**Kick-off: classroom quadcopter with onboard AI**

Schools and college labs want to teach flight control and image recognition on one small aircraft. They order class sets from our catalogue. We need an educational quadcopter that runs pupils' neural networks on board. Plan for 5,000 a year.

**Use**
- Fly for 0.18 hours on a charge, without payload.
- Carry a 20 g payload, above or below.
- Hold position indoors without satellite navigation.
- See from straight down to 25 degrees above level.
- Work in rooms from 0 to 40 °C.
- Stop the rotors on command, whatever the pupil's program is doing.

**Size and mass**
- Fit a storage tray of 250 x 190 x 65 mm, ready to fly.
- Weigh no more than 165 g without payload.

**Rough handling**
- Blades must not touch a flat wall that the aircraft meets nose, tail or side first at 1.5 m/s.
- It should survive a fall of 0.7 m onto a hard floor.
- Schools must be able to replace the parts that break most with one small screwdriver.

**What it must fit**
- Our classroom charger takes a two-cell, 7.7 V pack in a case of 68.9 x 39.6 x 21.4 mm, with four blades at 2.5 mm pitch. Its floor is open under the case's last 20 mm. Pupils swap packs between flights without tools.
- Add-on modules need two USB-C ports, usable together. The plugs' bodies measure 12.35 x 6.5 mm.

**Cost and shop**
- Factory cost: 190 euros, with tools spread over three years' output.
- We mould plastics and assemble electronics. Our presses run one material at a time. Assembly is by hand, and one person should finish an aircraft in an hour.

**Design reasoning**

**What hovering and landing ask**

1. **Rotor load.** I expect 147 g, or 167 g with payload. The pack puts the centre of mass about 4.5 mm behind the rotors' middle, by estimate, so each rear rotor lifts 167 x (0.5 + 4.5/78) / 2 = 47 g. A bought 1203 motor with a 75 mm propeller should lift 37 g at 1.8 A. It then needs 2.3 A, or 2.3 x 1.2 = 2.8 mN m, against 3.6 mN m lasting. At the 3.6 A limit it lifts 74 g, 1.6 times its share. The propeller sits directly on the shaft, which runs in two ball bearings.

2. **Landing load.** I take the loaded aircraft on one foot at 10 g: 0.167 x 9.81 x 10 = 16 N.

**Four discs in a 190 mm tray**

3. **Rotor pattern.** The pack makes the body 43.6 mm wide. With 5.7 mm between body and blade, the rotors stand 65 mm either side of the middle. A square pattern of 130 mm would measure 130 + 92 = 222 mm long over its guards, which the tray rules out. I set front and rear rotors 78 mm apart, which leaves 3 mm between their tips.

4. **Propeller size.** With the same gaps, 85 mm propellers would use up all 190 mm. Ideal hover power goes with one over diameter, so 65 mm ones would need 15 % more from a pack whose size is fixed. I take 75 mm.

**The pack above, the electronics below**

5. **Layout.** The pack slides in from the tail, over the boards. Under the boards it would block the floor sensors and the cooling air. Loaded through a roof hatch, it would need the upper payload removed at each swap.

6. **Latch.** A tongue in the pack's floor, 11 mm wide and 2.2 mm thick, drops a 1.2 mm barb in front of an edge of the frame. A fingertip lifts it at a ridge behind the tail. With a rigid root this takes about 8 N; the thin floor around it will give and lower that.

**Arms that also carry wires**

7. **Arm section.** The foot stands 56 mm from the wall, along the arm: 16 x 56 = 900 N mm. A solid round bar of 6 mm would see 42 MPa and leave the motor leads outside. I use two shallow beams over a grooved keel, tied by diagonal webs. Beams and keel lie about 9.4 mm apart, so the keel carries 96 N on some 12 mm² near the wall: 8 MPa, if the webs make them work together. Beside the cup, where the leg's tongue replaces the keel's lower part, 16 x 21 = 336 N mm over 4.8 mm puts 70 N on some 6.2 mm²: 11 MPa. The leads run in the groove.

8. **Legs.** These meet the floor first and are likely to break, so they are separate, in PC, with two screws each. A leg is symmetric about its arm, so one mould serves all four corners. The cost aim rules out handed legs.

9. **Guards.** One PA6 guard spans both rotors on a side and fits the other side turned by half a turn. Its rail lies 5.7 mm outside the blade tips in plan; the struts come closer, to about 4.9 mm at blade height. Collars snap over catches on the motor cups. The guard protects against walls. It is open above and toward the body, so it does not keep fingers out: that need is missed. It needs grilles all round the blades that unclip and stop a pupil's finger; their thrust loss and mass have to be worked out.

**Shaking and heat at the computer**

10. **Boards.** A bought processor module costs less to develop than our own at 5,000 a year. Its carrier hangs 1.5 mm under the flight board. Hovering at 17,000 rpm shakes the frame at 283 Hz. Four silicone dampers of about 2.2 N/mm under some 20 g give √(4 x 2200 / 0.020) / 2π = 106 Hz, by estimate. Rigid posts would pass the shaking to the gyroscope.

11. **Cooling.** The module gives off 4.5 W. A 20 mm blower rated at 15 l/min carries this away with a 15 K air rise at free delivery. It drives air through folded aluminium fins in a duct under the belly. The rotors' wash would cool it only in flight, and pupils also run programs on the desk. Nearly half the air passes the boards instead of the fins; I expect the fins to stand 39 K above the room.

**A camera beside its servo**

12. **Tilt.** The camera sits 7.6 mm off centre, which leaves room for a 2 g servo in line with the tilt axis. A central camera would need a linkage. The housing weighs under 3 g with its centre less than 8.5 mm from the axis: at most 0.25 mN m, against 6 mN m running. The flex cable adds drag that must be measured. A lug in an arc slot stops the housing just past -90 and +30 degrees.

**Current, leads and the stop**

13. **Power path.** Blades, a header on the frame and two slack leads a pole feed the damped board. At an uncapped peak of 14 A, the board plug's two contacts a pole would carry 7 A each and are rated for 6.5 A. Hovering takes about 4.9 A in all. A long climb at full power would keep the contacts above their rating, so the flight controller caps the pack's current at 11 A, at some cost in climb. That is 5.5 A a contact, with 1 A spare for uneven sharing; a temperature test stays due. Lift goes with power to the two thirds, so the four rotors together still lift about 4 x 74 x (11/14)^(2/3) = 252 g, 1.5 times the loaded 167 g.

14. **Stop.** The side button sets a latch that turns off all four speed controllers without the program. A hand must reach under the blades to press it, so it serves a grounded aircraft better than a flying one. A separate radio receiver on the flight board sets the latch too, bypassing the computer. It listens to a hand-held transmitter, one in each aircraft's box. Over 10 m, 4 dBm less 60 dB leaves -56 dBm, and the receiver needs -90 dBm. The aircraft's own Wi-Fi may still drown the command, so the latch also trips after 0.5 s without the transmitter's beat; a flying aircraft then falls. The receiver adds cost and 0.2 g.

**Making 5,000 a year**

- *Frame, top shell, belly cover, camera bracket:* moulded PC-ABS. If the frame's mould costs 15,000 euros, it adds 1 euro to each of 15,000 aircraft; printing could not match that. Walls are about 1 to 1.5 mm, and edges where mould halves shut lean about 3 degrees.
- *Legs, guards, camera halves, button:* moulded in PC, PA6, ABS and ABS. Slides form the guard's windows and the servo's socket.
- *Battery tray and lid:* moulded flame-retardant PC-ABS, welded ultrasonically on a 0.3 mm ridge.
- *Dampers:* pressed silicone, separate because our presses run one material at a time.
- *Spreader and fins:* stamped and folded aluminium strip.
- *Pads, foams, film:* die-cut.
- *Boards:* three FR4 boards, placed and reflowed.
- *Bought:* motors, propellers, servo, camera module, blower, cells, processor module, stop receiver and its transmitter, connectors, flow camera, cover glass, antenna, switch, standoffs and 38 screws.

**Assembly and service**

1. Pass the motor leads through the cups, screw the motors down from below, then fit the legs.
2. Build camera, bracket and servo on the bench; screw them to the nose deck.
3. Snap on the top shell, drive its two screws from below, and fit the battery header.
4. Push the damped flight board onto its posts and plug in the header's leads.
5. Add the computer board, the spreader with its fins, and the other plugs.
6. Fit antenna, button and blower in the belly cover. Spare turns in the antenna and blower leads let it be laid aside. Drive its four screws.
7. Solder, close and weld the pack; slide it in.
8. Snap on the guards, check rotation, and press on the propellers.

A propeller pulls off, a guard unclips once its two propellers are off, and a leg takes two screws. A motor comes out once its leg is off and its plug is freed under the belly cover.

**Check against the brief**

- *Tray:* met, 222 x 170 x 55 mm over guards and feet; the grilles may rise at most 10 mm above that.
- *Mass:* open until the grilles are weighed. The estimate is 147 g without them; the leads may add about 3 g, which leaves 15 g for the grilles.
- *Flight time:* missed with a reserve, and to be tested. 7.7 V x 0.9 Ah / 38 W = 0.18 h, which uses the whole charge and leaves no reserve. Landing with a fifth left, as is usual for lithium cells, gives 0.8 x 7.7 x 0.9 / 38 = 0.146 h, less with grilles. The charger fixes the case: would the buyer accept a shorter flight?
- *Payload:* to be tested with the grilles and the current cap; without grilles the calculated thrust is enough, 252 g under the cap for 167 g. The duct clears the floor by only 6.4 mm, so a lower payload must be shallow or sit beside it, and leave the air slots and sensor windows clear. The catches' hold is to be tested.
- *Position hold:* to be tested; a flow camera and a rangefinder look down.
- *Pupils' networks:* to be tested for speed; the module has a neural accelerator and 4 GB.
- *Camera:* met, -90 to +30 degrees. A stalled servo may overload the stop lug, so the flight controller must limit its travel.
- *0 to 40 °C:* to be tested. The fins may reach 79 °C in a 40 °C room, and the pack lies above warm boards; the module's and the cells' own temperatures are still to be estimated and held against their makers' limits.
- *Stop:* to be tested, by button and by radio. The button has the limit on reach given above; the stop receiver bypasses the computer that runs the pupil's program, and silence stops the rotors too.
- *Wall contact:* the guards meet a flat wall first; their strength and give at 1.5 m/s are to be tested. They must absorb 0.167 x 1.5² / 2 = 0.19 J before a strut gives 4.9 mm and meets a blade, so their stiffness has to be worked out.
- *0.7 m fall:* to be tested. Stopping at 10 g would take some 70 mm, so legs and arms will see far more than the landing load. The top shell's rear hooks overlap by only 0.42 mm and are a likely weak point: they need a deeper catch. How far legs and arms give, and their stress, must be calculated before the drop.
- *School repairs:* met for propellers, guards and legs. An arm is part of the frame; if arms break often in the fall test, they must become separate parts.
- *Charger and pack swap:* met in size and in the blades' 2.5 mm pitch; the latch projects below the case only within the last 17 mm. The blades' height and poles must be compared with the charger's. Plugs in the USB ports lie under the latch's ridge and must come out first. Latch force is to be tested.
- *USB-C:* to be tested. The dampers let the board shift 0.5 mm sideways, and a twist makes that 0.5 + 1 x 9.4/47.2 = 0.7 mm at the tail. Two windows, 14 mm apart, would have to be 12.35 + 2 x 0.7 = 13.75 mm wide and would leave 0.25 mm of wall between them. So one opening takes both plugs, with 1 mm at either side and 0.7 mm below, where the board moves 0.4 + 0.8 x 9.4/47.2 = 0.6 mm. It runs up to the frame and weakens the cover's tail, which the fall test must include.
- *Cost:* not costed. Parts, labour and tools, with grilles and transmitter, must be summed against 190 euros before release. Shared leg and guard moulds, moulded parts and the bought module serve it.
- *One-hour assembly:* to be tested.

The model that follows still lacks the grilles and the deeper catch for the top shell's hooks. These hold up its release, as do the open sums and tests and the buyer's answer on flight time.

design.py (build123d, millimetres) builds the pieces and their assembly, and ends with product, the parts list, where each made piece names the folder of its shop programs. Its other words: bodies: what moves as one, the first standing still; joins: how the copies of a body hold; joints: a tree, each at 0 in the pose drawn; after: joints that move first; holds_by: the pair that keeps a setting, or hand, or load; stops: copies that meet at the end of a range; followers: pushed along until they touch; cables: drawn only; order: each copy with the way it comes from, and how far; show: about six seconds of the product at work; comes_out: pulls right out; limbs: a latch, tab or flap that bends as part of its piece; yearly: how many are made in a year; spec: the ratings, loads, sizes and flows of such a product; drives: what moves each axis; tools: tool points with their payload; balances: it walks, flies, swims or balances. Part 1 of 3:

FILE: design.py
"""Educational quadcopter with an onboard neural computer. The nose points to -y; left and right are as seen from in front."""

import functools
import math

from build123d import *


# ---------------------------------------------------------------- rotor pattern
MOTOR_X, MOTOR_Y = 65, 39
POD_ANGLE = 28  # cup, keel, leg and collar are symmetric about this line
PROP_D = 75

# ---------------------------------------------------------------- body skin
WALL = 1.0
DRAFT = 0.6
SHUT_OFF = 3  # the lean of the edges along which a mould's halves shut on each other
HALF, NOSE_Y, WAIST_Z = 21.8, -43.4, 35  # the widest line
NOSE_R, CORNER_R, SHOULDER_R = 110, 6, 4.5
TOP_Z, TOP_Y, CROWN_R, SPINE_R = 44.9, 12, 130, 950
UPPER_LEAN, LOWER_LEAN, NOSE_FLARE = 2.5, 0.9, 1.2
SEAM_Z, SEAM_NOSE_Z, SEAM_KNEE_Y, SEAM_Y, SEAM_R, SEAM_GAP = 41, 39.9, -16, -40.4, 3.5, 0.15
SPLIT_Z, CHIN_Z = 19.4, 24.6  # where white meets black: at the battery bay, at the nose
SPLIT_Y, CHIN_Y = -14, -36
TAIL_Y, TAIL_TOP_Y, TAIL_KNEE_Z = 46.4, 38.6, 26
SHELL_TAIL_Y, SHELL_TAIL_R = 44.6, 10

# ---------------------------------------------------------------- frame
FLOOR_Z = 20.4  # top of the battery floor
BAY_HALF, BAY_Y = 20.15, -13.4
BULKHEAD = 1.2
COVE_R = 0.6  # where floor, deck, bulkhead and walls meet
DECK_Z, DECK_Y = 26.3, -21.6  # the nose deck
CHEEK_Y, CHEEK_HALF = -35, 18.9  # the walls turn in toward the nose
TOWER_X, TOWER_Y, TOWER_Z, TOWER_D = 17.7, -16.9, 36.5, 5.0
BRACKET_SCREWS = [(-10.5, -18.6), (10.5, -18.6)]
POSTS = [(x, y) for x in (-15.2, 15.2) for y in (-10.4, 36.8)]
POST_D, POST_Z = 2.8, 13.9
HOOK_Y, HOOK_W, HOOK_LIP_X, HOOK_LIP_Z = 28, 8, 19.7, 39.8
BRIDGE_Y, BRIDGE_W, BRIDGE_GAP = 19.6, 7.4, 0.1  # it ties the walls' tops between the rear arms, and holds the battery down
BRIDGE_TOP = 43.2  # its crown is flat, so that the sprue's vestige stays clear of the top shell
GUIDE_YS, GUIDE_Z, PACK_PLAY = (-6, 38), 30, 0.15  # ribs that guide the battery, and its play at them and under the roof
FLOOR_LEAD_IN = (1, 0.5)  # long, high
FLOOR_WINDOWS = [(-7.5, 7.5, -5, 11), (-5.5, 5.5, 27.5, 34)]  # x0, x1, y0, y1
LEAD_Y, LEAD_NOTCH_X, LEAD_NOTCH_W = 16.4, 17, 6  # where the rear motors' leads pass the floor
LATCH_Y, LATCH_W = 42.8, 12  # the edge that the battery's latch catches
PILOT_D, CLEAR_D, HEAD_ROOM_D, BOSS_D = 1.1, 1.6, 3.2, 3.0  # for 1.4 thread-forming screws

# ---------------------------------------------------------------- arms
ROOT_X, TIP_X = 22, 56
ROOT_Z, TIP_Z = WAIST_Z, 31.3  # the beams' widest line
BEAM_W, BEAM_UP, BEAM_DOWN, GUSSET_R = 2.9, 3.7, 0.9, 7
BEAMS = [(30, -5.7), (17, 5.7)]  # angle to x, offset from the motor's axis
WEB_NODES, WEB_W = [(0, 28), (1, 34.5), (0, 45), (1, 52)], 1.7  # beam, x
WINDOW_R, ROOT_R = 1, 2  # blends in the truss's windows, and where the beams meet the wall
KEEL_W, KEEL_TOP, KEEL_Z, GROOVE_W, GROOVE_Z = 4.4, 29, 24, 2.3, 28
CUP_R, CUP_TOP, CUP_WALL = 8.2, 35.7, 1.2
SEAT_Z, SEAT_T = 34.6, 1.4
MOTOR_PCD, MOTOR_SCREW_ANGLES, CLIP_ROOM_D = 6.6, (60, 180, 300), 3.2
LEAD_SLOT = (-6.4, -4.85, 2.4)  # from, to, half width; the motor's plug passes it
BARB_ANGLE, BARB_W, BARB_H, BARB_Z = 63, 3, 0.7, 28
LEG_SCREW_R, LEG_SCREW_ANGLE = 5.8, 122

# ---------------------------------------------------------------- leg
LEG_TOP_R, LEG_FOOT_R, LEG_LEDGE_R, LEG_PLATE, LEG_WALL = 8.5, 8.25, 8.9, 1.3, 1.05
LEG_EDGE = [(4.6, 0), (2.2, 14), (-2.5, KEEL_Z - LEG_PLATE)]  # the blade's free edge
TONGUE_END, CAP_TOE, CAP_Z, CAP_SLANT, CAP_GAP = -15.8, 0.9, 27, 40, 0.15  # the tongue closes the keel from below, and ends in a slanted seam

# ---------------------------------------------------------------- guard
GUARD_R, RAIL_W, RAIL_H = 46, 2.8, 3.4
RAIL_END_ANGLE, RAIL_DIP_R, RAIL_TILT, GUARD_TOP = 93, 60, 4, 55
COLLAR_R, COLLAR_T, COLLAR_TOP, COLLAR_WRAP, TAB_R = CUP_R, 1.3, 36.7, 105, 12.4
STRUT_SPREAD, STRUT_W, STRUT_T = 40, 3.0, 2.5
STRUT_KNEE, STRUT_RISE, STRUT_BEND_R, STRUT_LEAN = (41.3, 38.8), 13, 6, 7
BRACE_R, BRACE_W, BRACE_T = 21, 2.0, 1.7

# ---------------------------------------------------------------- camera
CAMERA_X, TILT_Y, TILT_Z = 7.6, -34, 31.7
NOTCH_W, NOTCH_Y, NOTCH_R = 15, -39, 2.5
LUG_Y, LUG_L = 3, 13  # catches for the upper payload

# ---------------------------------------------------------------- belly
BELLY_Z, BELLY_HALF, BELLY_LEAN, BELLY_R, BELLY_WALL = 9.3, 21.35, 3, 4.5, 0.95
BELLY_KNEE_Y, BELLY_NOSE_Z, BELLY_KNEE_R = -14.5, 20.8, 25
BELLY_NOTCH_Y = -26.6  # the camera looks down through it
WELL_D, WELL_SEAT_Z, WELL_LIP = 6.1, 12.9, 0.6
DUCT_HALF, DUCT_YS, DUCT_Z, DUCT_RAMP, DUCT_R = 12.8, (-5.5, 42.9), 6.4, 35, 1.4  # it holds the blower and the fins
INLET_SLOTS, INLET_W = [(-5.4, 8), (-2.7, 12), (0, 13), (2.7, 12), (5.4, 8)], 1.6  # x, length
OUTLET_XS, OUTLET_YS, OUTLET_W = (-8.75, -5.25, -1.75, 1.75, 5.25, 8.75), (-10.4, -4.4), 2.4
FLOW_AT, FLOW_WINDOW_D = (-6.5, -15), 6.4
RANGE_AT, RANGE_WINDOW_D = (0.9, -15), 6
USB_X, USB_Y, USB_PLUG, USB_PLAY = 7, 44.5, (12.35, 6.5), (1, 0.7)  # a USB-C plug's body, and its play beside and below, since the damped board moves
BUTTON_Y, BUTTON_W, BUTTON_Z, BUTTON_PAD_X, BUTTON_FLANGE = 9.5, 6, 16.4, -20.15, 0.9
STOP_RIB_X, STOP_RIB_YS, STOP_RIB_GAP = -17.2, (BUTTON_Y - 5, BUTTON_Y + 5), 0.5  # they catch the damped flight board beside the button
BELLY_LUG_Y = -1  # catches for the lower payload, between the sensors and the air inlet
BOARD_Z, BOARD_T = 16.4, 1.0  # underside of the flight board
USB_Z = BOARD_Z - 1.6

PACK_L, PACK_W, PACK_H, PACK_WALL, PACK_R = 68.9, 39.6, 21.4, 0.95, 1.6
PACK_Y, PACK_Z = BAY_Y + 0.05, FLOOR_Z + 0.03
PACK_SPLIT_Z, PACK_SHOULDER_Z, PACK_NARROW = 25.3, 35, 17.3
PACK_RAKE = (1.2, 0, 1.8, 8.2)  # the tail's set-back at the bottom, split, shoulder and top
PACK_FLANK = 1.25  # the flanks, which are welded, are so much thicker than the wall
DIRECTOR_W, DIRECTOR_H = 0.4, 0.3  # the energy director on the lid's rim
PACK_LEAD_IN = (1.5, 0.7)  # long, high
CELL, CELL_Y, CELL_Z, CELL_PLAY = (34, 43, 6.8), -11.7, 24.6, 0.4  # 2.7 stay free above the cells, for the foam and for swelling
CELL_FOAM, CELL_FILM = (28, 38, 3), (*CELL[:2], 0.5)
CELL_RIBS = ((2.4, 11, 23), (10.25, 11, 30), (7, -12, -8), (11.5, -12, -8))  # under the bed: x, from y, to y
GUSSET_X, GUSSET_YS = 15.4, (-9, 0.5, 10, 19.5, 29)  # they tie the tray's flanks to its floor, and carry the bed's edges
PACK_BOARD, PACK_BOARD_Y, PACK_BOARD_Z = (30, 18, 0.8), 1.5, PACK_Z + PACK_WALL
CELL_PADS, CELL_PAD_Y = {"B-": -13, "MID1": -7.5, "MID0": 7.5, "B+": 13}, 6.2  # where the cells' leads are soldered to the board, 3 apart at the least
CELL_LEAD_D, CELL_LEAD_X, CELL_LEAD_Z = 1.8, 10.25, 5.4  # AWG 20, and where it leaves a cell
PACK_PEGS, PACK_PEG_D = [(-12.4, -6.6), (12.4, -6.6)], 1.8  # on the board
LATCH_ROOT_Y, LATCH_END_Y, TONGUE_W, TONGUE_T = 24, 52, 11, 2.2
LATCH_BARB, LATCH_PLAY, LATCH_LIFT, LATCH_RIDGE = 1.2, 0.3, 5.5, 2  # the lift in degrees
BLADES, BLADE_T, BLADE_Z, BLADE_H, BLADE_L = (-3.75, -1.25, 1.25, 3.75), 0.5, 22.7, 1.8, 4.4
BLADE_SLOT, BLADE_TAIL = 1.1, (1.9, 3.2, 0.3)  # the socket's slots leave the blades more play than the battery has in its bay
HEADER_W, HEADER_L, HEADER_Y, HEADER_ZS = 10.8, 3.6, BAY_Y - 2, (21.3, 24.7)
HEADER_EAR_X, HEADER_EAR_Z = 7.2, 22.5  # the ears seat on the frame at the blades' height
HEADER_LEAD_X, HEADER_LEAD_Z, HEADER_LEAD_D = -3.5, 23.9, 1.25  # AWG 22 of fine strands, two a pole and the thermistor's

# ---------------------------------------------------------------- motor 1203 and propeller, from the seat up
BELL_D, BELL_Z, BELL_H, RING_T, CAP_H, SHOULDER, PROP_SEAT_Z = 15.4, 2.4, 5.8, 0.5, 0.9, 1.3, 9.6
BASE_D, BASE_T, TUBE_D, TUBE_H = 14, 2, 4.8, 6.8
BASE_NOTCH_R, BASE_NOTCH_W = 5.1, 3  # where the leads leave
STATOR_D, STATOR_Z, STATOR_H, TEETH, MAGNETS, AIR_GAP = 12, 3.3, 3, 9, 12, 0.2
SHAFT_D, SHAFT_TOP, BEARING_D, BEARING_H, BEARING_ZS = 1.5, 14, 4, 1.2, (0.8, 5.6)
HUB_D, HUB_FOOT_D, HUB_H = 4.8, 8.2, 5.7
BLADE_ROWS = [(1.4, 2.8, 28, 1.2), (6, 6.2, 26, 1.0), (12, 9.6, 21, 0.8), (20, 10.4, 16, 0.7), (28, 9, 12.5, 0.6), (34, 6.6, 10.5, 0.5), (PROP_D / 2 - 0.1, 3, 9.5, 0.35)]  # radius, chord, angle, thickness
MOTOR_RATED_A, MOTOR_PEAK_A, MOTOR_NM_A = 3, 3.6, 0.0012  # the motor's lasting current, the speed controller's limit, and the torque of an ampere
MOTOR_SCREW = (1.4, 3, 2.5, 0.6)  # thread, length, head, head's height

# ---------------------------------------------------------------- camera housing, about the tilt axis
BARREL_R, BARREL_W, SNOUT_D, SNOUT_L, GLASS_D, GLASS_T = 7, 13.2, 12.6, 8.5, 10, 0.5
MODULE_W, MODULE_T, LENS_D, LENS_L = 8.5, 4.2, 6.4, 3.2
TRUNNION_D, TRUNNION_L, PIVOT_D, PIVOT_L, PIVOT_STEP = 5, 1.9, 2.4, 2.3, 0.8
HOUSING_PINS, HOUSING_PIN_D = [(5.45, 3.4), (-5.45, -3.6)], 1.1  # x, z
STOP_R, STOP_D, STOP_SPARE = 4.4, 1.8, 4
FLEX_W = 6.6  # 21 ways at a pitch of 0.3
TILT_RANGE = (-90, 30)

# ---------------------------------------------------------------- 2 g servo and its bracket
SERVO_L, SERVO_W, SERVO_AXIS, SERVO_HOLES, SERVO_EARS, EAR_T = 16, 8.2, 4.1, 19.6, 22.4, 1
SERVO_X, SERVO_BELOW, SERVO_ABOVE = -5.2, 12.5, 4  # the ears' face; the case to its left and right
SPLINE_D, SPLINE_FLATS, SPLINE_L = 3.2, 2.6, 2.8
FOOT_T, FOOT_HALF, FOOT_YS, SERVO_POST, CHEEK_X, CHEEK_T = 1.2, 13, (-21.9, -16.3), 3.3, 15.3, 1.2

# ---------------------------------------------------------------- boards and what is on them
BOARD_HALF, BOARD_YS, FLEX_NOTCH = 19.1, (-24.2, 43.7), (8.4, 3)
BOARD_NOTCHES = [(16.2, -17, 6), (17, 28.5, 8)]  # x, y, width, for the motors' leads; the front pair lets a driver reach the top shell's screws
DAMPER_D, DAMPER_NECK_D, DAMPER_BORE, DAMPER_FLANGE = 6.2, 4.8, 3.8, 0.7
NUB_D, NUB_R, DAMPER_RIB, DAMPER_SQUEEZE, BUMPER_GAP = 0.8, 2.5, (0.6, 1.2), 0.1, 0.4  # the rib's width and length
STACK_GAP, STANDOFF_D, STACK_HOLE_D = 1.5, 3.3, 1.8
STANDOFFS = [(x, y) for x in (-16.9, 16.9) for y in (-2.5, 20.5)]
COMPUTER, COMPUTER_Y, COMPUTER_TONGUE = (32, 32, 0.8), 9.8, (22.6, 4.6)
COMPUTER_Z = BOARD_Z - STACK_GAP - COMPUTER[2]
MODULE, MODULE_BOARD_T = (30, 30, 2.1), 0.9  # SGET OSM size S, with its shield
THERMAL_PAD, PAD_R = (26, 24, 0.5), 1
SPREADER, SPREADER_Y = (27, 25, 0.6), 8
FIN_T, FIN_PITCH, FIN_H, FINS, FIN_L = 0.2, 1.5, 3, 16, 24
BLOWER, BLOWER_Y, BLOWER_WALL, BLOWER_EAR, BLOWER_INLET_D = (20, 20, 4), 31.5, 0.4, 0.8, 12
BLOWER_Z, BLOWER_SCREWS = DUCT_Z + BELLY_WALL, [(-8.3, 8.3), (8.3, 8.3)]
STACK_AT, STACK_SOCKET, STACK_PLUG, STACK_HALF_H = (0, 21.5), (10.2, 5.1), (9.1, 2.9), 1.15  # Molex SlimStack 54722-0304 and 55560-0301
POWER_AT, POWER_SOCKET, POWER_PLUG, POWER_PITCH = (-3.9, -13.6), (16, 7.6, 2), (13, 6.6, 1.4), 2  # Molex Pico-Lock 205338-0006
SOCKET, SOCKET_PITCH = (4.6, 5.6, 1.65), 1.2  # with three ways: along the leads, across them, high
MOTOR_SOCKETS, SERVO_SOCKET_AT, BLOWER_SOCKET_AT = ((12.9, -17), (13.2, 29.5)), (-4.6, -21.4), (2.6, 29.8)  # all lie clear of the computer
FLEX_SOCKET_AT, FLEX_SOCKET = (6.7, -8), (7.9, 3.2, 1)  # Hirose FH26-21S
COAX_AT, COAX_LANE_X = (-4, -8), -10.7
SWITCH_X, SWITCH, SWITCH_PUSH, BUTTON_PLAY = -16.9, (2.6, 4.6, 1.5), 0.25, 0.3
BARO_AT, BARO_FOAM = (8.6, 30.4), (5, 5, 1.5)
RECEIVER, RECEIVER_AT = (8, 8, 1), (14.8, 5.5)  # on top of the flight board, with its antenna at the edge
ANTENNA, ANTENNA_AT = (12, 7, 0.2), (-9.5, -34)
LOOP_AT, LOOP_R, LOOP_ZS = (-12.5, -33), 4.5, (19.2, 21, 22, 21)  # a turn of the antenna's lead, so that the belly cover can be laid aside

LOW = (Align.CENTER, Align.CENTER, Align.MIN)
HIGH = (Align.CENTER, Align.CENTER, Align.MAX)


# ================================================================ shared features
def slope(degrees):
    return math.tan(math.radians(degrees))


def polar(r, degrees):
    return r * math.cos(math.radians(degrees)), r * math.sin(math.radians(degrees))


def pad(x0, x1, y0, y1, z0, z1, draft=DRAFT, r=0):
    """A block that has its sizes at z0 and leans in toward z1."""
    lean = abs(z1 - z0) * slope(draft)
    with BuildPart() as block:
        for z, less in ((z0, 0), (z1, lean)):
            with BuildSketch(Plane.XY.offset(z)):
                with Locations(((x0 + x1) / 2, (y0 + y1) / 2)):
                    if r:
                        RectangleRounded(abs(x1 - x0) - 2 * less, abs(y1 - y0) - 2 * less, r - less)
                    else:
                        Rectangle(abs(x1 - x0) - 2 * less, abs(y1 - y0) - 2 * less)
        loft(ruled=True)
    return block.part


def peg(x, y, d, z0, z1, draft=DRAFT):
    """A round boss or core pin that has its diameter at z0 and tapers toward z1."""
    plane, high = Plane((x, y, z0), z_dir=(0, 0, math.copysign(1, z1 - z0))), abs(z1 - z0)
    return Solid.make_cone(d / 2, d / 2 - high * slope(draft), high, plane) if draft else Solid.make_cylinder(d / 2, high, plane)


def across(points, plane=Plane.YZ, half=120, rounds=()):
    """A profile run through the product both ways; rounds: (corner, radius)."""
    with BuildPart() as prism:
        with BuildSketch(plane) as profile:
            with BuildLine():
                Polyline(*points, close=True)
            make_face()
            for corner, radius in rounds:
                fillet(profile.vertices().sort_by_distance((*points[corner], 0))[0], radius)
        extrude(amount=half, both=True)
    return prism.part


def turned(points, arc=360):
    """A profile of (radius, z) revolved about z, from the x axis on."""
    with BuildPart() as body:
        with BuildSketch(Plane.XZ):
            with BuildLine():
                Polyline(*points, close=True)
            make_face()
        revolve(axis=Axis.Z, revolution_arc=arc)
    return body.part


def outline(points, z):
    return Face(Wire.make_polygon([(x, y, z) for x, y in points]))


def both_sides(shape):
    return [shape, shape.mirror(Plane.YZ)]


def four_corners(shape):
    return both_sides(shape) + both_sides(shape.mirror(Plane.XZ))


def pod(sx=1, sy=1):
    """The place of a motor cup; its x points outward along the arm."""
    return Pos(sx * MOTOR_X, sy * MOTOR_Y) * Rot(0, 0, sy * (90 - sx * (90 - POD_ANGLE)))


# ================================================================ the skin
def plan(z, half, nose, corner, tail=60, tail_corner=0):
    """The body seen from above: straight sides and a bowed nose."""
    cheek = nose + NOSE_R - math.sqrt(NOSE_R**2 - half**2)
    with BuildSketch() as sketch:
        with BuildLine():
            Polyline((half, cheek), (half, tail), (-half, tail), (-half, cheek))
            ThreePointArc((-half, cheek), (0, nose), (half, cheek))
        make_face()
        fillet(sketch.vertices().group_by(Axis.Y)[0], corner)
        if tail_corner:
            fillet(sketch.vertices().group_by(Axis.Y)[-1], tail_corner)
    return sketch.face().translate((0, 0, z))


@functools.cache
def upper_skin(inset=0.0, flare=NOSE_FLARE):
    """The white body, or the room that lies inset inside it. Below the waist the nose flares, and the frame's cheeks lean in."""
    low, high = SPLIT_Z - 3 - inset, TOP_Z + 2
    up, down = (high - WAIST_Z) * slope(UPPER_LEAN), WAIST_Z - low
    with BuildPart() as crown:
        with BuildSketch(Plane.XZ.offset(-TOP_Y)):
            with BuildLine():
                edge = TOP_Z - inset - CROWN_R + math.sqrt(CROWN_R**2 - 30**2)
                ThreePointArc((-30, edge), (0, TOP_Z - inset), (30, edge))
                Polyline((30, edge), (30, 0), (-30, 0), (-30, edge))
            make_face()
        revolve(crown.pending_faces[0].rotate(Axis((0, TOP_Y, TOP_Z - SPINE_R), (1, 0, 0)), -4), Axis((0, TOP_Y, TOP_Z - SPINE_R), (1, 0, 0)), 8)
    with BuildPart() as skin:
        loft([plan(low, HALF - inset - down * slope(LOWER_LEAN), NOSE_Y + inset - down * slope(flare), CORNER_R - inset - down * slope(abs(flare))),
              plan(WAIST_Z, HALF - inset, NOSE_Y + inset, CORNER_R - inset),
              plan(high, HALF - inset - up, NOSE_Y + inset + up, CORNER_R - inset - up)], ruled=True)
        add(crown.part, mode=Mode.INTERSECT)
        top = skin.faces().sort_by(Axis.Z)[-1]
        fillet(top.edges().sort_by(Axis.Y)[:-1], SHOULDER_R - inset)
    return skin.part


def under_split(lift=0.0):
    """All that lies below the seam between the white body and the black belly."""
    return across([(-70, CHIN_Z + lift), (CHIN_Y, CHIN_Z + lift), (SPLIT_Y, SPLIT_Z + lift), (70, SPLIT_Z + lift), (70, -20), (-70, -20)])


def under_seam(grow=0.0):
    """The frame's share of the body; the top shell has the rest."""
    front = [(SEAM_Y - grow + (z - CHIN_Z) * slope(SHUT_OFF), z) for z in (0, SEAM_NOSE_Z + grow)]
    return across([*front, (SEAM_KNEE_Y, SEAM_Z + grow), (70, SEAM_Z + grow), (70, 0)], rounds=[(1, SEAM_R + grow)])


@functools.cache
def belly_skin(inset=0.0):
    """The black underside, or the room that lies inset inside it."""
    high, low = CHIN_Z + 3 + inset, BELLY_Z - 2
    out = lambda z: (z - SPLIT_Z) * slope(BELLY_LEAN) - inset
    rise = (BELLY_NOSE_Z - BELLY_Z) / (BELLY_KNEE_Y - NOSE_Y)
    knee = BELLY_KNEE_Y + inset * math.tan(math.atan(rise) / 2)
    with BuildPart() as skin:
        loft([plan(z, BELLY_HALF + out(z), NOSE_Y + 0.2 - out(z), CORNER_R + out(z), TAIL_Y - 0.2 + out(z), 5.6 + out(z)) for z in (low, high)], ruled=True)
        add(across([(knee - 32, BELLY_Z + inset + 32 * rise), (knee, BELLY_Z + inset), (70, BELLY_Z + inset), (70, 40), (knee - 32, 40)], rounds=[(1, BELLY_KNEE_R - inset)]), mode=Mode.INTERSECT)
        under = [f for f in skin.faces() if f.normal_at().Z < -0.8]
        fillet([e for f in under for e in f.edges() if sum(e in g.edges() for g in under) == 1], BELLY_R - inset)
    return skin.part


# ================================================================ frame
def arm_z(x):
    """The height of the beams' widest line."""
    return ROOT_Z + (TIP_Z - ROOT_Z) * (x - ROOT_X) / (TIP_X - ROOT_X)


def beam_y(beam, x):
    angle, offset = beam
    return MOTOR_Y - (MOTOR_X - x) * slope(angle) + offset / math.cos(math.radians(angle))


def under_beams():
    """All that lies under the beams and their gussets."""
    heel = ROOT_X + 0.6
    return across([(heel - 4, 0), (heel - 4, CHIN_Z + 0.3), (heel - 1.3, CHIN_Z + 0.3), (heel + 2, arm_z(heel + 2) - BEAM_DOWN), (70, arm_z(70) - BEAM_DOWN), (70, 0)], Plane.XZ, rounds=[(3, GUSSET_R)])


def make_beam(beam):
    """An upper beam of the truss, with the gusset that spreads it into the wall."""
    angle, offset = beam
    half, start, end = BEAM_W / 2 / math.cos(math.radians(angle)), BAY_HALF - 1, MOTOR_X - 3 - offset * math.sin(math.radians(angle))
    side = [(half - 0.45, -16), (half, 0), (half - 0.08, BEAM_UP - 0.55), (half - 0.6, BEAM_UP)]
    section = side + [(-y, z) for y, z in reversed(side)]
    with BuildPart() as bar:
        loft([Face(Wire.make_polygon([(x, beam_y(beam, x) + y, arm_z(x) + z) for y, z in section])) for x in (start, end)], ruled=True)
        add(under_beams(), mode=Mode.SUBTRACT)
    return bar.part


def make_web(a, b, low=0.4, draft=2):
    """A diagonal of the truss between two places in plan."""
    step = (Vector(*b) - Vector(*a)).normalized().cross(Vector(0, 0, 1))
    foot, top = WEB_W / 2 + (low - 0.4) * slope(draft), WEB_W / 2 - BEAM_UP * slope(draft)
    section = [(foot, -low), (top, BEAM_UP - 0.4), (-top, BEAM_UP - 0.4), (-foot, -low)]
    with BuildPart() as web:
        loft([Face(Wire.make_polygon([(x + step.X * s, y + step.Y * s, arm_z(x + step.X * s) + z) for s, z in section])) for x, y in (a, b)], ruled=True)
    return web.part


def make_blend(corner, sides, r, low, high=BEAM_UP - 0.65):
    """Rounds an inside corner in plan; sides: the angle to x and the half width of each of the two bars that meet there."""
    (a, half_a), (b, half_b) = [(Vector(*polar(1, angle)), half) for angle, half in sides]
    centre = Vector(*corner) + (a * (half_b + r) + b * (half_a + r)) / a.cross(b).length
    feet = [Vector(*corner) + way * way.dot(centre - Vector(*corner)) for way in (a, b)]
    points, z = [corner, tuple(feet[0])[:2], tuple(centre)[:2], tuple(feet[1])[:2]], arm_z(centre.X)
    with BuildPart() as blend:
        loft([Face(Wire.make_polygon([(x, y, arm_z(x) + lift) for x, y in points])) for lift in (-low, high)], ruled=True)
        add([peg(centre.X, centre.Y, 2 * r + 0.1, z, z + way, -2.5) for way in (6, -16)], mode=Mode.SUBTRACT)
    return blend.part


def truss_blends(nodes):
    """The corners of the windows between beams and webs, and those of the beams' roots."""
    blends = []
    for k, ((beam, _), node) in enumerate(zip(WEB_NODES, nodes)):
        ways = [(BEAMS[beam][0] + turn, BEAM_W / 2) for turn in (180, 0)]
        ways[1:1] = [(math.degrees(math.atan2(y - node[1], x - node[0])), WEB_W / 2) for x, y in nodes[max(k - 1, 0):k] + nodes[k + 1:k + 2]]
        blends += [make_blend(node, sides, WINDOW_R, 0.3) for sides in zip(ways, ways[1:])]
    for beam in BEAMS:
        x = HALF - 0.7
        blends += [make_blend((x, beam_y(beam, x)), [(beam[0], BEAM_W / 2), (way, HALF - x)], ROOT_R, 9) - under_beams() for way in (90, -90)]
    return blends


KEEL_ROOT = -(MOTOR_X - HALF) / math.cos(math.radians(POD_ANGLE))  # where the keel meets the wall, along the arm


def over_keel():
    """The strip above the keel, where the webs reach down to it."""
    return pod() * pad(KEEL_ROOT - 2.5, -CUP_R + 0.6, -KEEL_W / 2, KEEL_W / 2, KEEL_TOP, 45, -SHUT_OFF)


def lead_groove():
    """The way of a motor's leads, open below, from the cup through the wall."""
    return pod() * pad(KEEL_ROOT - 2.8, -CUP_R + 2, -GROOVE_W / 2 - 0.1, GROOVE_W / 2 + 0.1, SPLIT_Z - 1, GROOVE_Z)


def keel_cap(gap=0.0, half=KEEL_W):
    """The stretch of the keel, next to the cup, that belongs to the leg."""
    end, toe, top, cup = TONGUE_END - gap, KEEL_Z + CAP_TOE + gap / 2, CAP_Z + gap, gap - CUP_R - 0.3
    return across([(end, KEEL_Z - 2), (end, toe), (end + (top - toe) * slope(CAP_SLANT), top), (cup - 0.05, top), (cup, KEEL_Z - 2)], Plane.XZ, half)


def make_barb():
    """A catch for the guard, on the x axis of a cup."""
    return across([(CUP_R - 0.5, BARB_Z), (CUP_R + BARB_H, BARB_Z), (CUP_R + BARB_H - 0.02, BARB_Z + 0.8), (CUP_R - 0.1, TIP_Z), (CUP_R - 0.5, TIP_Z)], Plane.XZ, BARB_W / 2)


def cup_room():
    return peg(0, 0, 2 * (CUP_R - CUP_WALL), KEEL_Z - 1, SEAT_Z - SEAT_T, 1)


@functools.cache
def make_arm():
    """The rear right arm with its cup; the others are its mirror images."""
    nodes = [(x, beam_y(BEAMS[k], x)) for k, x in WEB_NODES]
    with BuildPart() as keel:
        half = KEEL_W / 2
        loft([Face(Wire.make_polygon([(u, half, KEEL_TOP), (u, half - 0.2, SPLIT_Z), (u, 0.2 - half, SPLIT_Z), (u, -half, KEEL_TOP)])) for u in (KEEL_ROOT - 3, -CUP_R + 1)], ruled=True)
        add(across([(KEEL_ROOT + 2.2, SPLIT_Z - 1), (KEEL_ROOT + 5.5, KEEL_Z), (0, KEEL_Z), (0, SPLIT_Z - 1)], Plane.XZ, 5, [(1, 4)]), mode=Mode.SUBTRACT)
        add(keel_cap(CAP_GAP), mode=Mode.SUBTRACT)
    with BuildPart() as arm:
        add(pod() * turned([(0, KEEL_Z), (CUP_R - 0.14, KEEL_Z), (CUP_R, TIP_Z), (CUP_R - 0.08, CUP_TOP), (0, CUP_TOP)]))
        add([make_beam(beam) for beam in BEAMS])
        add(pod() * keel.part)
        add(pod() * across([(-CUP_R - 1.5, KEEL_TOP), (-CUP_R + 0.6, KEEL_TOP), (-CUP_R + 0.6, TIP_Z + 1.6)], Plane.XZ, KEEL_W / 2))  # gusset
        for a, b in zip(nodes, nodes[1:]):
            add(make_web(a, b))
            add(make_web(a, b, low=7) & over_keel())
        add(truss_blends(nodes))
        add([pod() * Rot(0, 0, side * BARB_ANGLE) * make_barb() for side in (1, -1)])
        add(pod() * peg(0, 0, 2 * (CUP_R - 1), CUP_TOP + 2, SEAT_Z, 1), mode=Mode.SUBTRACT)
        leg_screws = [polar(LEG_SCREW_R, side * LEG_SCREW_ANGLE) for side in (1, -1)]
        add(pod() * cup_room().cut(*[peg(x, y, BOSS_D + 0.4, SEAT_Z, KEEL_Z, 1) for x, y in leg_screws]), mode=Mode.SUBTRACT)
        add([pod() * peg(x, y, PILOT_D + 0.06, KEEL_Z, SEAT_Z - 2.5, 0.5) for x, y in leg_screws], mode=Mode.SUBTRACT)
        add([pod() * peg(*polar(MOTOR_PCD / 2, a), 1.5, SEAT_Z - SEAT_T, SEAT_Z, 0) for a in MOTOR_SCREW_ANGLES], mode=Mode.SUBTRACT)
        add(pod() * peg(0, 0, CLIP_ROOM_D, SEAT_Z - SEAT_T, SEAT_Z, 0), mode=Mode.SUBTRACT)
        add(pod() * pad(LEAD_SLOT[0], LEAD_SLOT[1], -LEAD_SLOT[2], LEAD_SLOT[2], SEAT_Z - SEAT_T, SEAT_Z, 0, 0.3), mode=Mode.SUBTRACT)
    return arm.part


def bay_room():
    lean = 30 * slope(0.55)
    with BuildPart() as room:
        add(pad(-BAY_HALF - lean, BAY_HALF + lean, BAY_Y - lean, 70, FLOOR_Z + 30, FLOOR_Z, 0.55))
        fillet([e for e in room.edges() if e.center().Y < TAIL_Y and e.center().Z < SEAM_Z], COVE_R)
    return room.part


def nose_room(z1, front=-50):
    """The room ahead of the bulkhead; it opens from the deck both up and down."""
    def ring(out):
        right = [(BAY_HALF + out, BAY_Y - BULKHEAD + out), (BAY_HALF + out, CHEEK_Y), (CHEEK_HALF + out, SEAM_Y), (CHEEK_HALF - 2 + out, front)]
        return right + [(-x, y) for x, y in reversed(right)]
    z0 = DECK_Z - WALL / 2
    with BuildPart() as room:
        loft([outline(ring(0), z0), outline(ring(abs(z1 - z0) * slope(0.55)), z1)], ruled=True)
    return room.part


def make_deck():
    """The shelf ahead of the bulkhead, coved into it above and below."""
    face, under = BAY_Y - BULKHEAD + 0.03, DECK_Z - WALL
    return across([(DECK_Y, DECK_Z), (face, DECK_Z), (face, DECK_Z + 1), (face + 0.4, DECK_Z + 1), (face + 0.4, under - 1), (face, under - 1), (face, under), (DECK_Y, under)],
                  half=BAY_HALF + 0.4, rounds=[(1, COVE_R), (6, COVE_R)])


def hook_windows():
    """Openings in the floor under the lips that the top shell's hooks catch; they run on into the opening under the bridge."""
    low = SPLIT_Z - 1
    rear = HOOK_Y + HOOK_W / 2 + 0.2 + (HOOK_LIP_Z - low) * slope(SHUT_OFF)
    with BuildPart() as window:
        add(pad(0, BAY_HALF + 0.45, BRIDGE_Y + BRIDGE_W / 2 - 0.3, TAIL_Y, low, HOOK_LIP_Z, 0.5))
        add(pad(BAY_HALF - 3, 30, 0, rear, low, HOOK_LIP_Z, SHUT_OFF), mode=Mode.INTERSECT)
    return both_sides(window.part)


def tower_bores():
    return [peg(side * TOWER_X, TOWER_Y, HEAD_ROOM_D + 0.3, SPLIT_Z, TOWER_Z - WALL) for side in (1, -1)]


def header_notch():
    """The bulkhead and the floor give way to the battery's header, its ears, and the socket on the flight board."""
    front, ear = BAY_Y - BULKHEAD - 1, HEADER_EAR_X + HEADER_L / 2 + 0.3
    return [pad(-HEADER_W / 2 - 0.25, HEADER_W / 2 + 0.25, front, BAY_Y + 1, SPLIT_Z - 1, HEADER_ZS[1] + 0.2),
            pad(POWER_AT[0] - POWER_SOCKET[0] / 2 - 0.7, ear, front, POWER_AT[1] + POWER_SOCKET[1] / 2 + 0.8, SPLIT_Z - 1, HEADER_EAR_Z + 0.1)]


def bridge_room():
    """The bay under the bridge; it is open through the floor."""
    top = PACK_Z + PACK_H + PACK_PLAY
    half = BRIDGE_W / 2 + 0.1 + (top - SPLIT_Z + 1) * slope(SHUT_OFF)
    right = [(BAY_HALF + 0.4, SPLIT_Z - 1), (BAY_HALF + 0.25, PACK_SHOULDER_Z - 1.3), (PACK_NARROW + 0.25, top)]
    with BuildPart() as room:
        add(across(right + [(-x, z) for x, z in reversed(right)], Plane.XZ, rounds=[(2, PACK_R + 0.2), (3, PACK_R + 0.2)]))
        add(pad(-30, 30, BRIDGE_Y - half, BRIDGE_Y + half, SPLIT_Z - 1, TOP_Z, SHUT_OFF), mode=Mode.INTERSECT)
    return room.part


def make_bridge():
    low, half = PACK_SHOULDER_Z - 2, BRIDGE_W / 2
    with BuildPart() as bridge:
        add(upper_skin(WALL + BRIDGE_GAP))
        add(pad(-BAY_HALF - 0.7, BAY_HALF + 0.7, BRIDGE_Y - BRIDGE_W, BRIDGE_Y + BRIDGE_W, low, SEAM_Z, 0))
        add(pad(-30, 30, BRIDGE_Y - half, BRIDGE_Y + half, low, BRIDGE_TOP), mode=Mode.INTERSECT)
    return bridge.part


def make_guide(y):
    """A rib on the bay's right wall, ramped at both ends."""
    wall, face = BAY_HALF + 0.4, PACK_W / 2 + PACK_PLAY
    with BuildPart() as guide:
        loft([outline([(wall, y - 3), (wall, y + 3), (x, y + 1), (x, y - 1)], z) for z in (FLOOR_Z, GUIDE_Z) for x in [face + (z - PACK_SPLIT_Z) * slope(DRAFT)]], ruled=True)
    return guide.part


def tail_rake(inset=0.0):
    """All that lies behind the walls' slanted rear edges."""
    foot = [(TAIL_Y - inset - (z - SPLIT_Z) * slope(SHUT_OFF), z) for z in (SPLIT_Z - 1, TAIL_KNEE_Z)]
    return across([*foot, (TAIL_TOP_Y - inset, SEAM_Z), (TAIL_TOP_Y - inset, 50), (70, 50), (70, SPLIT_Z - 1)], rounds=[(1, 8)])


def make_post(x, y):
    """It carries a damper, and takes a screw of the belly cover."""
    with BuildPart() as post:
        add(peg(x, y, POST_D + 0.1, SPLIT_Z, POST_Z, 0.5))
        chamfer(post.edges().sort_by(Axis.Z)[0], 0.3)
        add(peg(x, y, PILOT_D + 0.04, POST_Z, SPLIT_Z, 0.5), mode=Mode.SUBTRACT)
    return post.part


def make_frame():
    wall_face, (long, high) = BAY_Y - BULKHEAD, FLOOR_LEAD_IN
    lip = across([(HOOK_LIP_X, HOOK_LIP_Z), (HOOK_LIP_X + 0.02, HOOK_LIP_Z + 0.4), (BAY_HALF + 0.3, SEAM_Z - 0.1), (BAY_HALF + 0.5, SEAM_Z - 0.1), (BAY_HALF + 0.5, HOOK_LIP_Z)], Plane.XZ, HOOK_W / 2)
    with BuildPart() as frame:
        add(upper_skin(0, -LOWER_LEAN))
        add(under_seam(), mode=Mode.INTERSECT)
        add(tail_rake(), mode=Mode.SUBTRACT)
        add(four_corners(make_arm()))
        add([under_split(), bay_room(), nose_room(50), nose_room(10)], mode=Mode.SUBTRACT)
        # nose deck, towers for the top shell's screws, bosses for the camera bracket, lips for the hooks, bridge, guides, posts
        add([make_deck(),
             *both_sides(pad(TOWER_X - TOWER_D / 2 - 0.2, BAY_HALF + 0.7, TOWER_Y - TOWER_D / 2 - 0.2, wall_face + 0.7, DECK_Z, TOWER_Z, r=1)),
             *[peg(x, y, BOSS_D + 0.1, DECK_Z - WALL, DECK_Z - 4.6) for x, y in BRACKET_SCREWS],
             *both_sides(Pos(0, HOOK_Y) * lip), make_bridge(), *[guide for y in GUIDE_YS for guide in both_sides(make_guide(y))],
             *[make_post(x, y) for x, y in POSTS]])
        # screw holes; windows in the floor for lightness, leads, latch, battery header, bridge and lips; lead-in
        add([*tower_bores(), *[peg(side * TOWER_X, TOWER_Y, CLEAR_D, TOWER_Z, TOWER_Z - WALL, 0) for side in (1, -1)],
             *[peg(x, y, PILOT_D + 0.04, DECK_Z, DECK_Z - 3.8, 0.5) for x, y in BRACKET_SCREWS],
             *[pad(*window, FLOOR_Z + 1, SPLIT_Z - 1, r=2.5) for window in FLOOR_WINDOWS],
             *both_sides(pad(LEAD_NOTCH_X, BAY_HALF - 0.05, LEAD_Y - LEAD_NOTCH_W / 2, LEAD_Y + LEAD_NOTCH_W / 2, FLOOR_Z + 0.5, SPLIT_Z - 1, 0)),
             pad(-LATCH_W / 2, LATCH_W / 2, LATCH_Y - 5, LATCH_Y, FLOOR_Z + 1, SPLIT_Z - 1, 0, 0.5),
             across([(TAIL_Y - long, FLOOR_Z), (TAIL_Y + long, FLOOR_Z - 2 * high), (TAIL_Y + long, FLOOR_Z + 1), (TAIL_Y - long, FLOOR_Z + 1)], half=BAY_HALF - 0.05),
             *header_notch(), bridge_room(), *four_corners(lead_groove()), *hook_windows()], mode=Mode.SUBTRACT)
        for x in (-HEADER_EAR_X, HEADER_EAR_X):  # bosses for the battery's header
            add(peg(x, HEADER_Y, BOSS_D + 0.1, DECK_Z - WALL, HEADER_EAR_Z))
            add(peg(x, HEADER_Y, PILOT_D + 0.06, HEADER_EAR_Z, DECK_Z - 0.5, 0.5), mode=Mode.SUBTRACT)
    return frame.part


# ================================================================ leg, on the axis of a cup
def make_leg():
    under, side = KEEL_Z - LEG_PLATE, KEEL_W / 2 + 0.05
    with BuildPart() as blade:
        inner = LEG_FOOT_R - LEG_WALL
        add(turned([(inner, 0), (LEG_FOOT_R, 0), (LEG_TOP_R, under), (inner - under * slope(0.55), under)]))
        with BuildSketch(Plane.XZ):
            with BuildLine():
                Line(LEG_EDGE[0], LEG_EDGE[1])
                TangentArc(LEG_EDGE[1], LEG_EDGE[2], tangent=Vector(*LEG_EDGE[1]) - Vector(*LEG_EDGE[0]))
                Polyline(LEG_EDGE[2], (12, under), (12, 0), LEG_EDGE[0])
            make_face()
        extrude(amount=12, both=True, mode=Mode.INTERSECT)
        loft([outline([(u, -w), (inner + 0.4, -w), (inner + 0.4, w), (u, w)], z) for u, w, z in ((inner - 1, 0.55, 1), (1.5, 0.77, under))], ruled=True)
    with BuildPart() as tongue:
        add(pad(TONGUE_END - 2, -CUP_R + 1, -side, side, under, CAP_Z))
        add(keel_cap(), mode=Mode.INTERSECT)
        add(pad(-CUP_R - 1, -5, -side, side, under, KEEL_Z))
        add(across([(TONGUE_END - 2, under - 1), (TONGUE_END - 2, KEEL_Z), (TONGUE_END + 1, KEEL_Z), (-LEG_LEDGE_R, under), (-LEG_LEDGE_R, under - 1)], Plane.XZ, KEEL_W), mode=Mode.SUBTRACT)
        add(pad(TONGUE_END - 2, -5, -GROOVE_W / 2, GROOVE_W / 2, CAP_Z + 1, KEEL_Z + LEG_WALL), mode=Mode.SUBTRACT)
    with BuildPart() as leg:
        add(turned([(0, under), (LEG_TOP_R, under), (LEG_LEDGE_R - 0.02, KEEL_Z - 0.6), (LEG_LEDGE_R, KEEL_Z), (0, KEEL_Z)]))
        add(blade.part)
        add(tongue.part)
        # a spigot in the cup
        spigot = CUP_R - CUP_WALL - 0.12
        add(Rot(0, 0, -90) * turned([(spigot - 1, KEEL_Z), (spigot, KEEL_Z), (spigot - 0.02, KEEL_Z + 0.8), (spigot - 0.3, KEEL_Z + 1.2), (spigot - 0.95, KEEL_Z + 1.2)], 180))
        add([peg(*polar(LEG_SCREW_R, side * LEG_SCREW_ANGLE), CLEAR_D, under, KEEL_Z, 0) for side in (1, -1)], mode=Mode.SUBTRACT)
    return leg.part


# ================================================================ guard, on the right side
RAIL_R = GUARD_R - RAIL_W / 2


def rail_plane():
    return Plane((MOTOR_X, 0, GUARD_TOP - RAIL_H / 2 - 0.15), x_dir=(1, 0, -slope(RAIL_TILT)), z_dir=(slope(RAIL_TILT), 0, 1))


def strut_line(sink=0.0):
    """The upper face of a strut, in the plane through the motor's axis."""
    r, z = STRUT_KNEE
    points = [(COLLAR_R + 0.3, COLLAR_TOP - sink), (STRUT_RISE, COLLAR_TOP - sink), (r + sink, z - sink), (r + sink + 16 * slope(STRUT_LEAN), z + 16)]
    with BuildLine(Plane.XZ) as line:
        FilletPolyline(*points, radius=STRUT_BEND_R + sink)
    return line.wire()


def strut_section(plane, width, depth):
    """Flat above and round below."""
    with BuildSketch() as section:
        Polygon((-width / 2, 0), (-width / 2 + depth * slope(8), -depth), (width / 2 - depth * slope(8), -depth), (width / 2, 0), align=None)
        fillet(section.vertices().group_by(Axis.Y)[0], width * 0.3)
    return plane * section.face()


def collar_window(side, reach=2.5):
    """The window for a catch; it runs along the product's y (side 1) or x (side -1), as its slide does."""
    way = 45 + 45 * side - POD_ANGLE
    skew = math.radians(abs(side * BARB_ANGLE - way))
    with BuildPart() as window:
        with BuildSketch(Plane.YZ.offset(-2)):
            with Locations((0, BARB_Z - 0.25)):
                Rectangle(BARB_W * math.cos(skew) + BARB_H * math.sin(skew) + 0.25, 3.9, align=(Align.CENTER, Align.MIN))
        extrude(amount=2 + reach, taper=-DRAFT)
    return Pos(*polar(CUP_R + BARB_H / 2, side * BARB_ANGLE)) * Rot(0, 0, way) * window.part


def make_guard():
    start = Plane((COLLAR_R + 0.3, 0, COLLAR_TOP), x_dir=(0, 1, 0), z_dir=(1, 0, 0))
    brace_z = COLLAR_TOP + (BRACE_R - STRUT_RISE) * (STRUT_KNEE[1] - COLLAR_TOP) / (STRUT_KNEE[0] - STRUT_RISE) - 0.05
    with BuildPart() as strut:
        sweep(strut_section(start, STRUT_W, STRUT_T), strut_line())
    with BuildPart() as spoke:
        sweep(strut_section(start, BRACE_W, BRACE_T - 0.1), strut_line())
        Cylinder(BRACE_R, 100, mode=Mode.INTERSECT)
    with BuildPart() as brace:
        revolve(strut_section(Plane.XZ.shift_origin((BRACE_R, 0, brace_z)), BRACE_W, BRACE_T), Axis.Z, 2 * STRUT_SPREAD)
    with BuildPart() as clip:
        lean = (COLLAR_TOP - KEEL_Z) * slope(0.8)
        add(Rot(0, 0, -COLLAR_WRAP) * turned([(COLLAR_R, COLLAR_TOP), (COLLAR_R + lean - 0.01, KEEL_Z + 0.3), (COLLAR_R + lean + 0.2, KEEL_Z), (COLLAR_R + COLLAR_T - lean, KEEL_Z), (COLLAR_R + COLLAR_T, COLLAR_TOP)], 2 * COLLAR_WRAP))
        for side in (1, -1):
            add(Rot(0, 0, side * (COLLAR_WRAP - 2)) * pad(COLLAR_R + 0.2, TAB_R, -0.7, 0.7, COLLAR_TOP, KEEL_Z, r=0.55))  # finger tab
            add(collar_window(side), mode=Mode.SUBTRACT)
            add(Rot(0, 0, side * STRUT_SPREAD) * strut.part)
        add([spoke.part, Rot(0, 0, -STRUT_SPREAD) * brace.part])
    with BuildPart() as rail:
        dip = math.degrees(math.asin(MOTOR_Y / (RAIL_R + RAIL_DIP_R)))
        on = lambda angle, side: (polar(RAIL_R, angle)[0], side * (MOTOR_Y + polar(RAIL_R, angle)[1]))
        with BuildLine(rail_plane()) as path:
            ThreePointArc(on(RAIL_END_ANGLE, 1), on(30, 1), on(-dip, 1))
            RadiusArc(on(-dip, 1), on(-dip, -1), -RAIL_DIP_R)
            ThreePointArc(on(-dip, -1), on(30, -1), on(RAIL_END_ANGLE, -1))
        with BuildSketch(Plane(path.wire() @ 0, x_dir=rail_plane().z_dir, z_dir=path.wire() % 0)):
            SlotOverall(RAIL_H, RAIL_W)
        sweep(path=path.wire())
    with BuildPart() as guard:
        add([pod() * clip.part, (pod() * clip.part).mirror(Plane.XZ)])
        split(bisect_by=rail_plane().offset(0.1), keep=Keep.BOTTOM)
        add(rail.part)
    return guard.part


# ================================================================ top shell
HOOK_X, HOOK_CATCH_Z, HOOK_T, HOOK_BARB = HOOK_LIP_X - 0.08, HOOK_LIP_Z - 0.05, 0.9, 0.5  # the seam's gap takes up the catch's tolerance
FLANGE_YS = (-37.4, -39.2)  # how far the notch's left and right walls run back


def shell_notch():
    """It has its width at the camera's axis, and its depth and corners at the crown."""
    low = CHIN_Z - 2
    half, more = NOTCH_W / 2 + (TILT_Z - low) * slope(SHUT_OFF), (TOP_Z - 2 - low) * slope(SHUT_OFF)
    with BuildPart() as notch:
        with BuildSketch(Plane.XY.offset(low)):
            with Locations((CAMERA_X, NOTCH_Y + more)):
                RectangleRounded(2 * half, 25, NOTCH_R + more, align=(Align.CENTER, Align.MAX))
        extrude(amount=TOP_Z + 1 - low, taper=SHUT_OFF)
    return notch.part


def lug_rooms():
    """The payload's catches are cored out from below."""
    with BuildPart() as room:
        add(pad(HALF - 5, HALF - 0.5, LUG_Y - LUG_L / 2 + 1.1, LUG_Y + LUG_L / 2 - 1.1, SEAM_Z - 1, TOP_Z - 1.6, 6, 1.5))
        fillet(room.edges().group_by(Axis.Z)[-1], 0.6)
    return both_sides(room.part)

def make_top_shell():
    with BuildPart() as inside:
        add([peg(side * TOWER_X, TOWER_Y, BOSS_D + 0.25, TOP_Z - 2.2, TOWER_Z) for side in (1, -1)])
        for side, y in zip((-1, 1), FLANGE_YS):
            edge = CAMERA_X + side * (NOTCH_W / 2 - 0.5)
            add(pad(edge, edge + side * 1.65, -50, y + 0.2, TOP_Z, CHIN_Z))
        for side in (1, -1):
            for y0, y1 in ((BAY_Y + 2, BRIDGE_Y - BRIDGE_W / 2 - 0.3), (BRIDGE_Y + BRIDGE_W / 2 + 0.3, TAIL_TOP_Y)):  # rails over the battery
                add(pad(side * 7.5, side * 8.4, y0, y1, TOP_Z, PACK_Z + PACK_H + PACK_PLAY, 1))
        catch, tip = HOOK_CATCH_Z, HOOK_CATCH_Z - 1.65
        hook = across([(HOOK_X - HOOK_T - 0.1, TOP_Z), (HOOK_X - HOOK_T, tip), (HOOK_X - 0.2, tip), (HOOK_X + HOOK_BARB - 0.02, catch - 0.4), (HOOK_X + HOOK_BARB, catch), (HOOK_X, catch),
                       (HOOK_X, SEAM_Z + SEAM_GAP), (HALF, SEAM_Z + SEAM_GAP), (HALF, TOP_Z)], Plane.XZ, HOOK_W / 2 - 0.2)
        add(both_sides(Pos(0, HOOK_Y) * hook))
    with BuildPart() as lug:
        add(pad(HALF - 4.2, HALF + 0.5, LUG_Y - LUG_L / 2, LUG_Y + LUG_L / 2, SEAM_Z + SEAM_GAP, TOP_Z - 0.5, 6, 2.2))
        fillet(lug.edges().group_by(Axis.Z)[-1], 1.5)
    with BuildPart() as shell:
        add(upper_skin())
        add(both_sides(lug.part))
        add([upper_skin(WALL), under_seam(SEAM_GAP), *lug_rooms()], mode=Mode.SUBTRACT)
        add([feature & upper_skin(WALL / 2) for feature in inside.solids()])
        add([under_split(), shell_notch()], mode=Mode.SUBTRACT)
        add(pad(-HALF - 0.2, HALF + 0.2, -60, SHELL_TAIL_Y, SPLIT_Z, TOP_Z + 2, 0, SHELL_TAIL_R).fuse(pad(-30, 30, -60, SHELL_TAIL_Y - 2 * SHELL_TAIL_R, SPLIT_Z, TOP_Z + 2, 0)), mode=Mode.INTERSECT)
        add([peg(side * TOWER_X, TOWER_Y, PILOT_D + 0.06, TOWER_Z, TOWER_Z + 5.7, 0.5) for side in (1, -1)], mode=Mode.SUBTRACT)
    return shell.part


# ================================================================ belly cover
def belly_notch():
    return pad(CAMERA_X - NOTCH_W / 2 - 0.2, CAMERA_X + NOTCH_W / 2 + 0.2, -60, BELLY_NOTCH_Y, BELLY_Z, CHIN_Z + 2, r=1.2)


def duct_skin(inset=0.0):
    """The air duct under the belly, or the room that lies inset inside it; its front is a ramp."""
    low, high = DUCT_Z + inset, BELLY_Z + 2.5 + inset
    knee = DUCT_YS[0] + inset * slope(DUCT_RAMP / 2)
    with BuildPart() as duct:
        add(pad(inset - DUCT_HALF, DUCT_HALF - inset, DUCT_YS[0] - 20, DUCT_YS[1] - inset, low, high, -BELLY_LEAN, DUCT_R + 2 - inset))
        add(across([(knee, low), (70, low), (70, high), (knee - (high - low) / slope(DUCT_RAMP), high)], rounds=[(0, 4 - inset)]), mode=Mode.INTERSECT)
        under = [f for f in duct.faces() if f.normal_at().Z < -0.7]
        fillet([e for f in under for e in f.edges() if sum(e in g.edges() for g in under) == 1 and e.center().Z < high - 0.1], DUCT_R - inset)
    return duct.part


def belly_openings():
    """Air inlet and outlet, and the sensors' windows."""
    holes = [pad(x - INLET_W / 2, x + INLET_W / 2, BLOWER_Y - long / 2, BLOWER_Y + long / 2, DUCT_Z - 1, DUCT_Z + BELLY_WALL + 0.2, 1, INLET_W / 2 - 0.05) for x, long in INLET_SLOTS]
    holes += [pad(x - OUTLET_W / 2, x + OUTLET_W / 2, *OUTLET_YS, DUCT_Z - 1, BELLY_Z + BELLY_WALL + 0.2, 1, 0.8) for x in OUTLET_XS]
    return holes + [peg(*FLOW_AT, FLOW_WINDOW_D, BELLY_Z - 1, BELLY_Z + 3, 1), peg(*RANGE_AT, RANGE_WINDOW_D, BELLY_Z - 1, BELLY_Z + 3, 1)]


def screw_wells():
    return [peg(x, y, HEAD_ROOM_D + 0.1, BELLY_Z - 1, WELL_SEAT_Z) for x, y in POSTS]


def usb_opening():
    """One opening for both plugs; it runs up to the seam, as a strip above it would be too thin."""
    half, low, top = USB_X + USB_PLUG[0] / 2 + USB_PLAY[0], USB_Z - USB_PLUG[1] / 2 - USB_PLAY[1], SPLIT_Z + 1
    out = half + (top - low) * slope(SHUT_OFF)
    return across([(-half, low), (half, low), (out, top), (-out, top)], Plane.XZ, 4, [(0, 1), (1, 1)]).translate((0, USB_Y + 2, 0))


def button_notch():
    return pad(-HALF - 2, BUTTON_PAD_X + 0.5, BUTTON_Y - BUTTON_W / 2 - 0.15, BUTTON_Y + BUTTON_W / 2 + 0.15, BUTTON_Z - 0.15, SPLIT_Z + 1, -SHUT_OFF)


def make_belly_cover():
    with BuildPart() as inside:
        add(pad(CAMERA_X - NOTCH_W / 2 - 1.3, CAMERA_X + NOTCH_W / 2 + 1.3, -60, BELLY_NOTCH_Y + 1.05, BELLY_Z, CHIN_Z + 2, r=2.2))
        add([peg(x, y, WELL_D + 0.1, BELLY_Z, POST_Z + WELL_LIP) for x, y in POSTS])
        add(pad(-HALF - 1, BUTTON_PAD_X + 0.05, BUTTON_Y - BUTTON_W / 2 - 1.6, BUTTON_Y + BUTTON_W / 2 + 1.6, BUTTON_Z - 5, CHIN_Z, 0.5))
        for y in STOP_RIB_YS:
            add(pad(-HALF - 1, STOP_RIB_X, y - 0.55, y + 0.55, BELLY_Z, BOARD_Z - STOP_RIB_GAP))
    with BuildPart() as belly:
        add([belly_skin(), duct_skin()])
        add(both_sides(pad(BELLY_HALF - 1.5, BELLY_HALF + 1.1, BELLY_LUG_Y - LUG_L / 2 + 2, BELLY_LUG_Y + LUG_L / 2 - 2, SPLIT_Z, SPLIT_Z - 1.6, 3, 1)))
        add([belly_skin(BELLY_WALL), duct_skin(BELLY_WALL)], mode=Mode.SUBTRACT)
        add([feature & belly_skin(BELLY_WALL / 2) for feature in inside.solids()])
        add(under_split(), mode=Mode.INTERSECT)
        add([belly_notch(), button_notch(), usb_opening(), *belly_openings(), *screw_wells()], mode=Mode.SUBTRACT)
        for x, y in POSTS:
            add([peg(x, y, POST_D + 0.35, POST_Z + WELL_LIP, POST_Z, 8), peg(x, y, CLEAR_D, POST_Z, WELL_SEAT_Z, 0)], mode=Mode.SUBTRACT)
        for x, y in BLOWER_SCREWS:
            add(peg(x, BLOWER_Y + y, BOSS_D, BLOWER_Z - 0.1, BLOWER_Z + BLOWER[2] - BLOWER_EAR))
            add(peg(x, BLOWER_Y + y, PILOT_D + 0.06, BLOWER_Z + BLOWER[2] - BLOWER_EAR, BLOWER_Z - 0.4, 0.5), mode=Mode.SUBTRACT)
    return belly.part


# ================================================================ battery
def pack_body(inset=0.0):
    levels = (PACK_Z + inset, PACK_SPLIT_Z, PACK_SHOULDER_Z, PACK_Z + PACK_H - inset)
    halves = (PACK_NARROW - 0.6 * inset, PACK_W / 2 - PACK_FLANK * inset, PACK_W / 2 - 0.17 - PACK_FLANK * inset, PACK_NARROW - 0.8 * inset)
    with BuildPart() as body:
        for z, half, rake in zip(levels, halves, PACK_RAKE):
            front, rear = PACK_Y + 1.3 * inset + abs(z - PACK_SPLIT_Z) * slope(DRAFT), PACK_Y + PACK_L - rake - (1.4 if z == PACK_SHOULDER_Z else 1.1) * inset
            with BuildSketch(Plane.XY.offset(z)):
                with Locations((0, (front + rear) / 2)):
                    RectangleRounded(2 * half, rear - front, 2 - inset)
        loft(ruled=True)
    return body.part
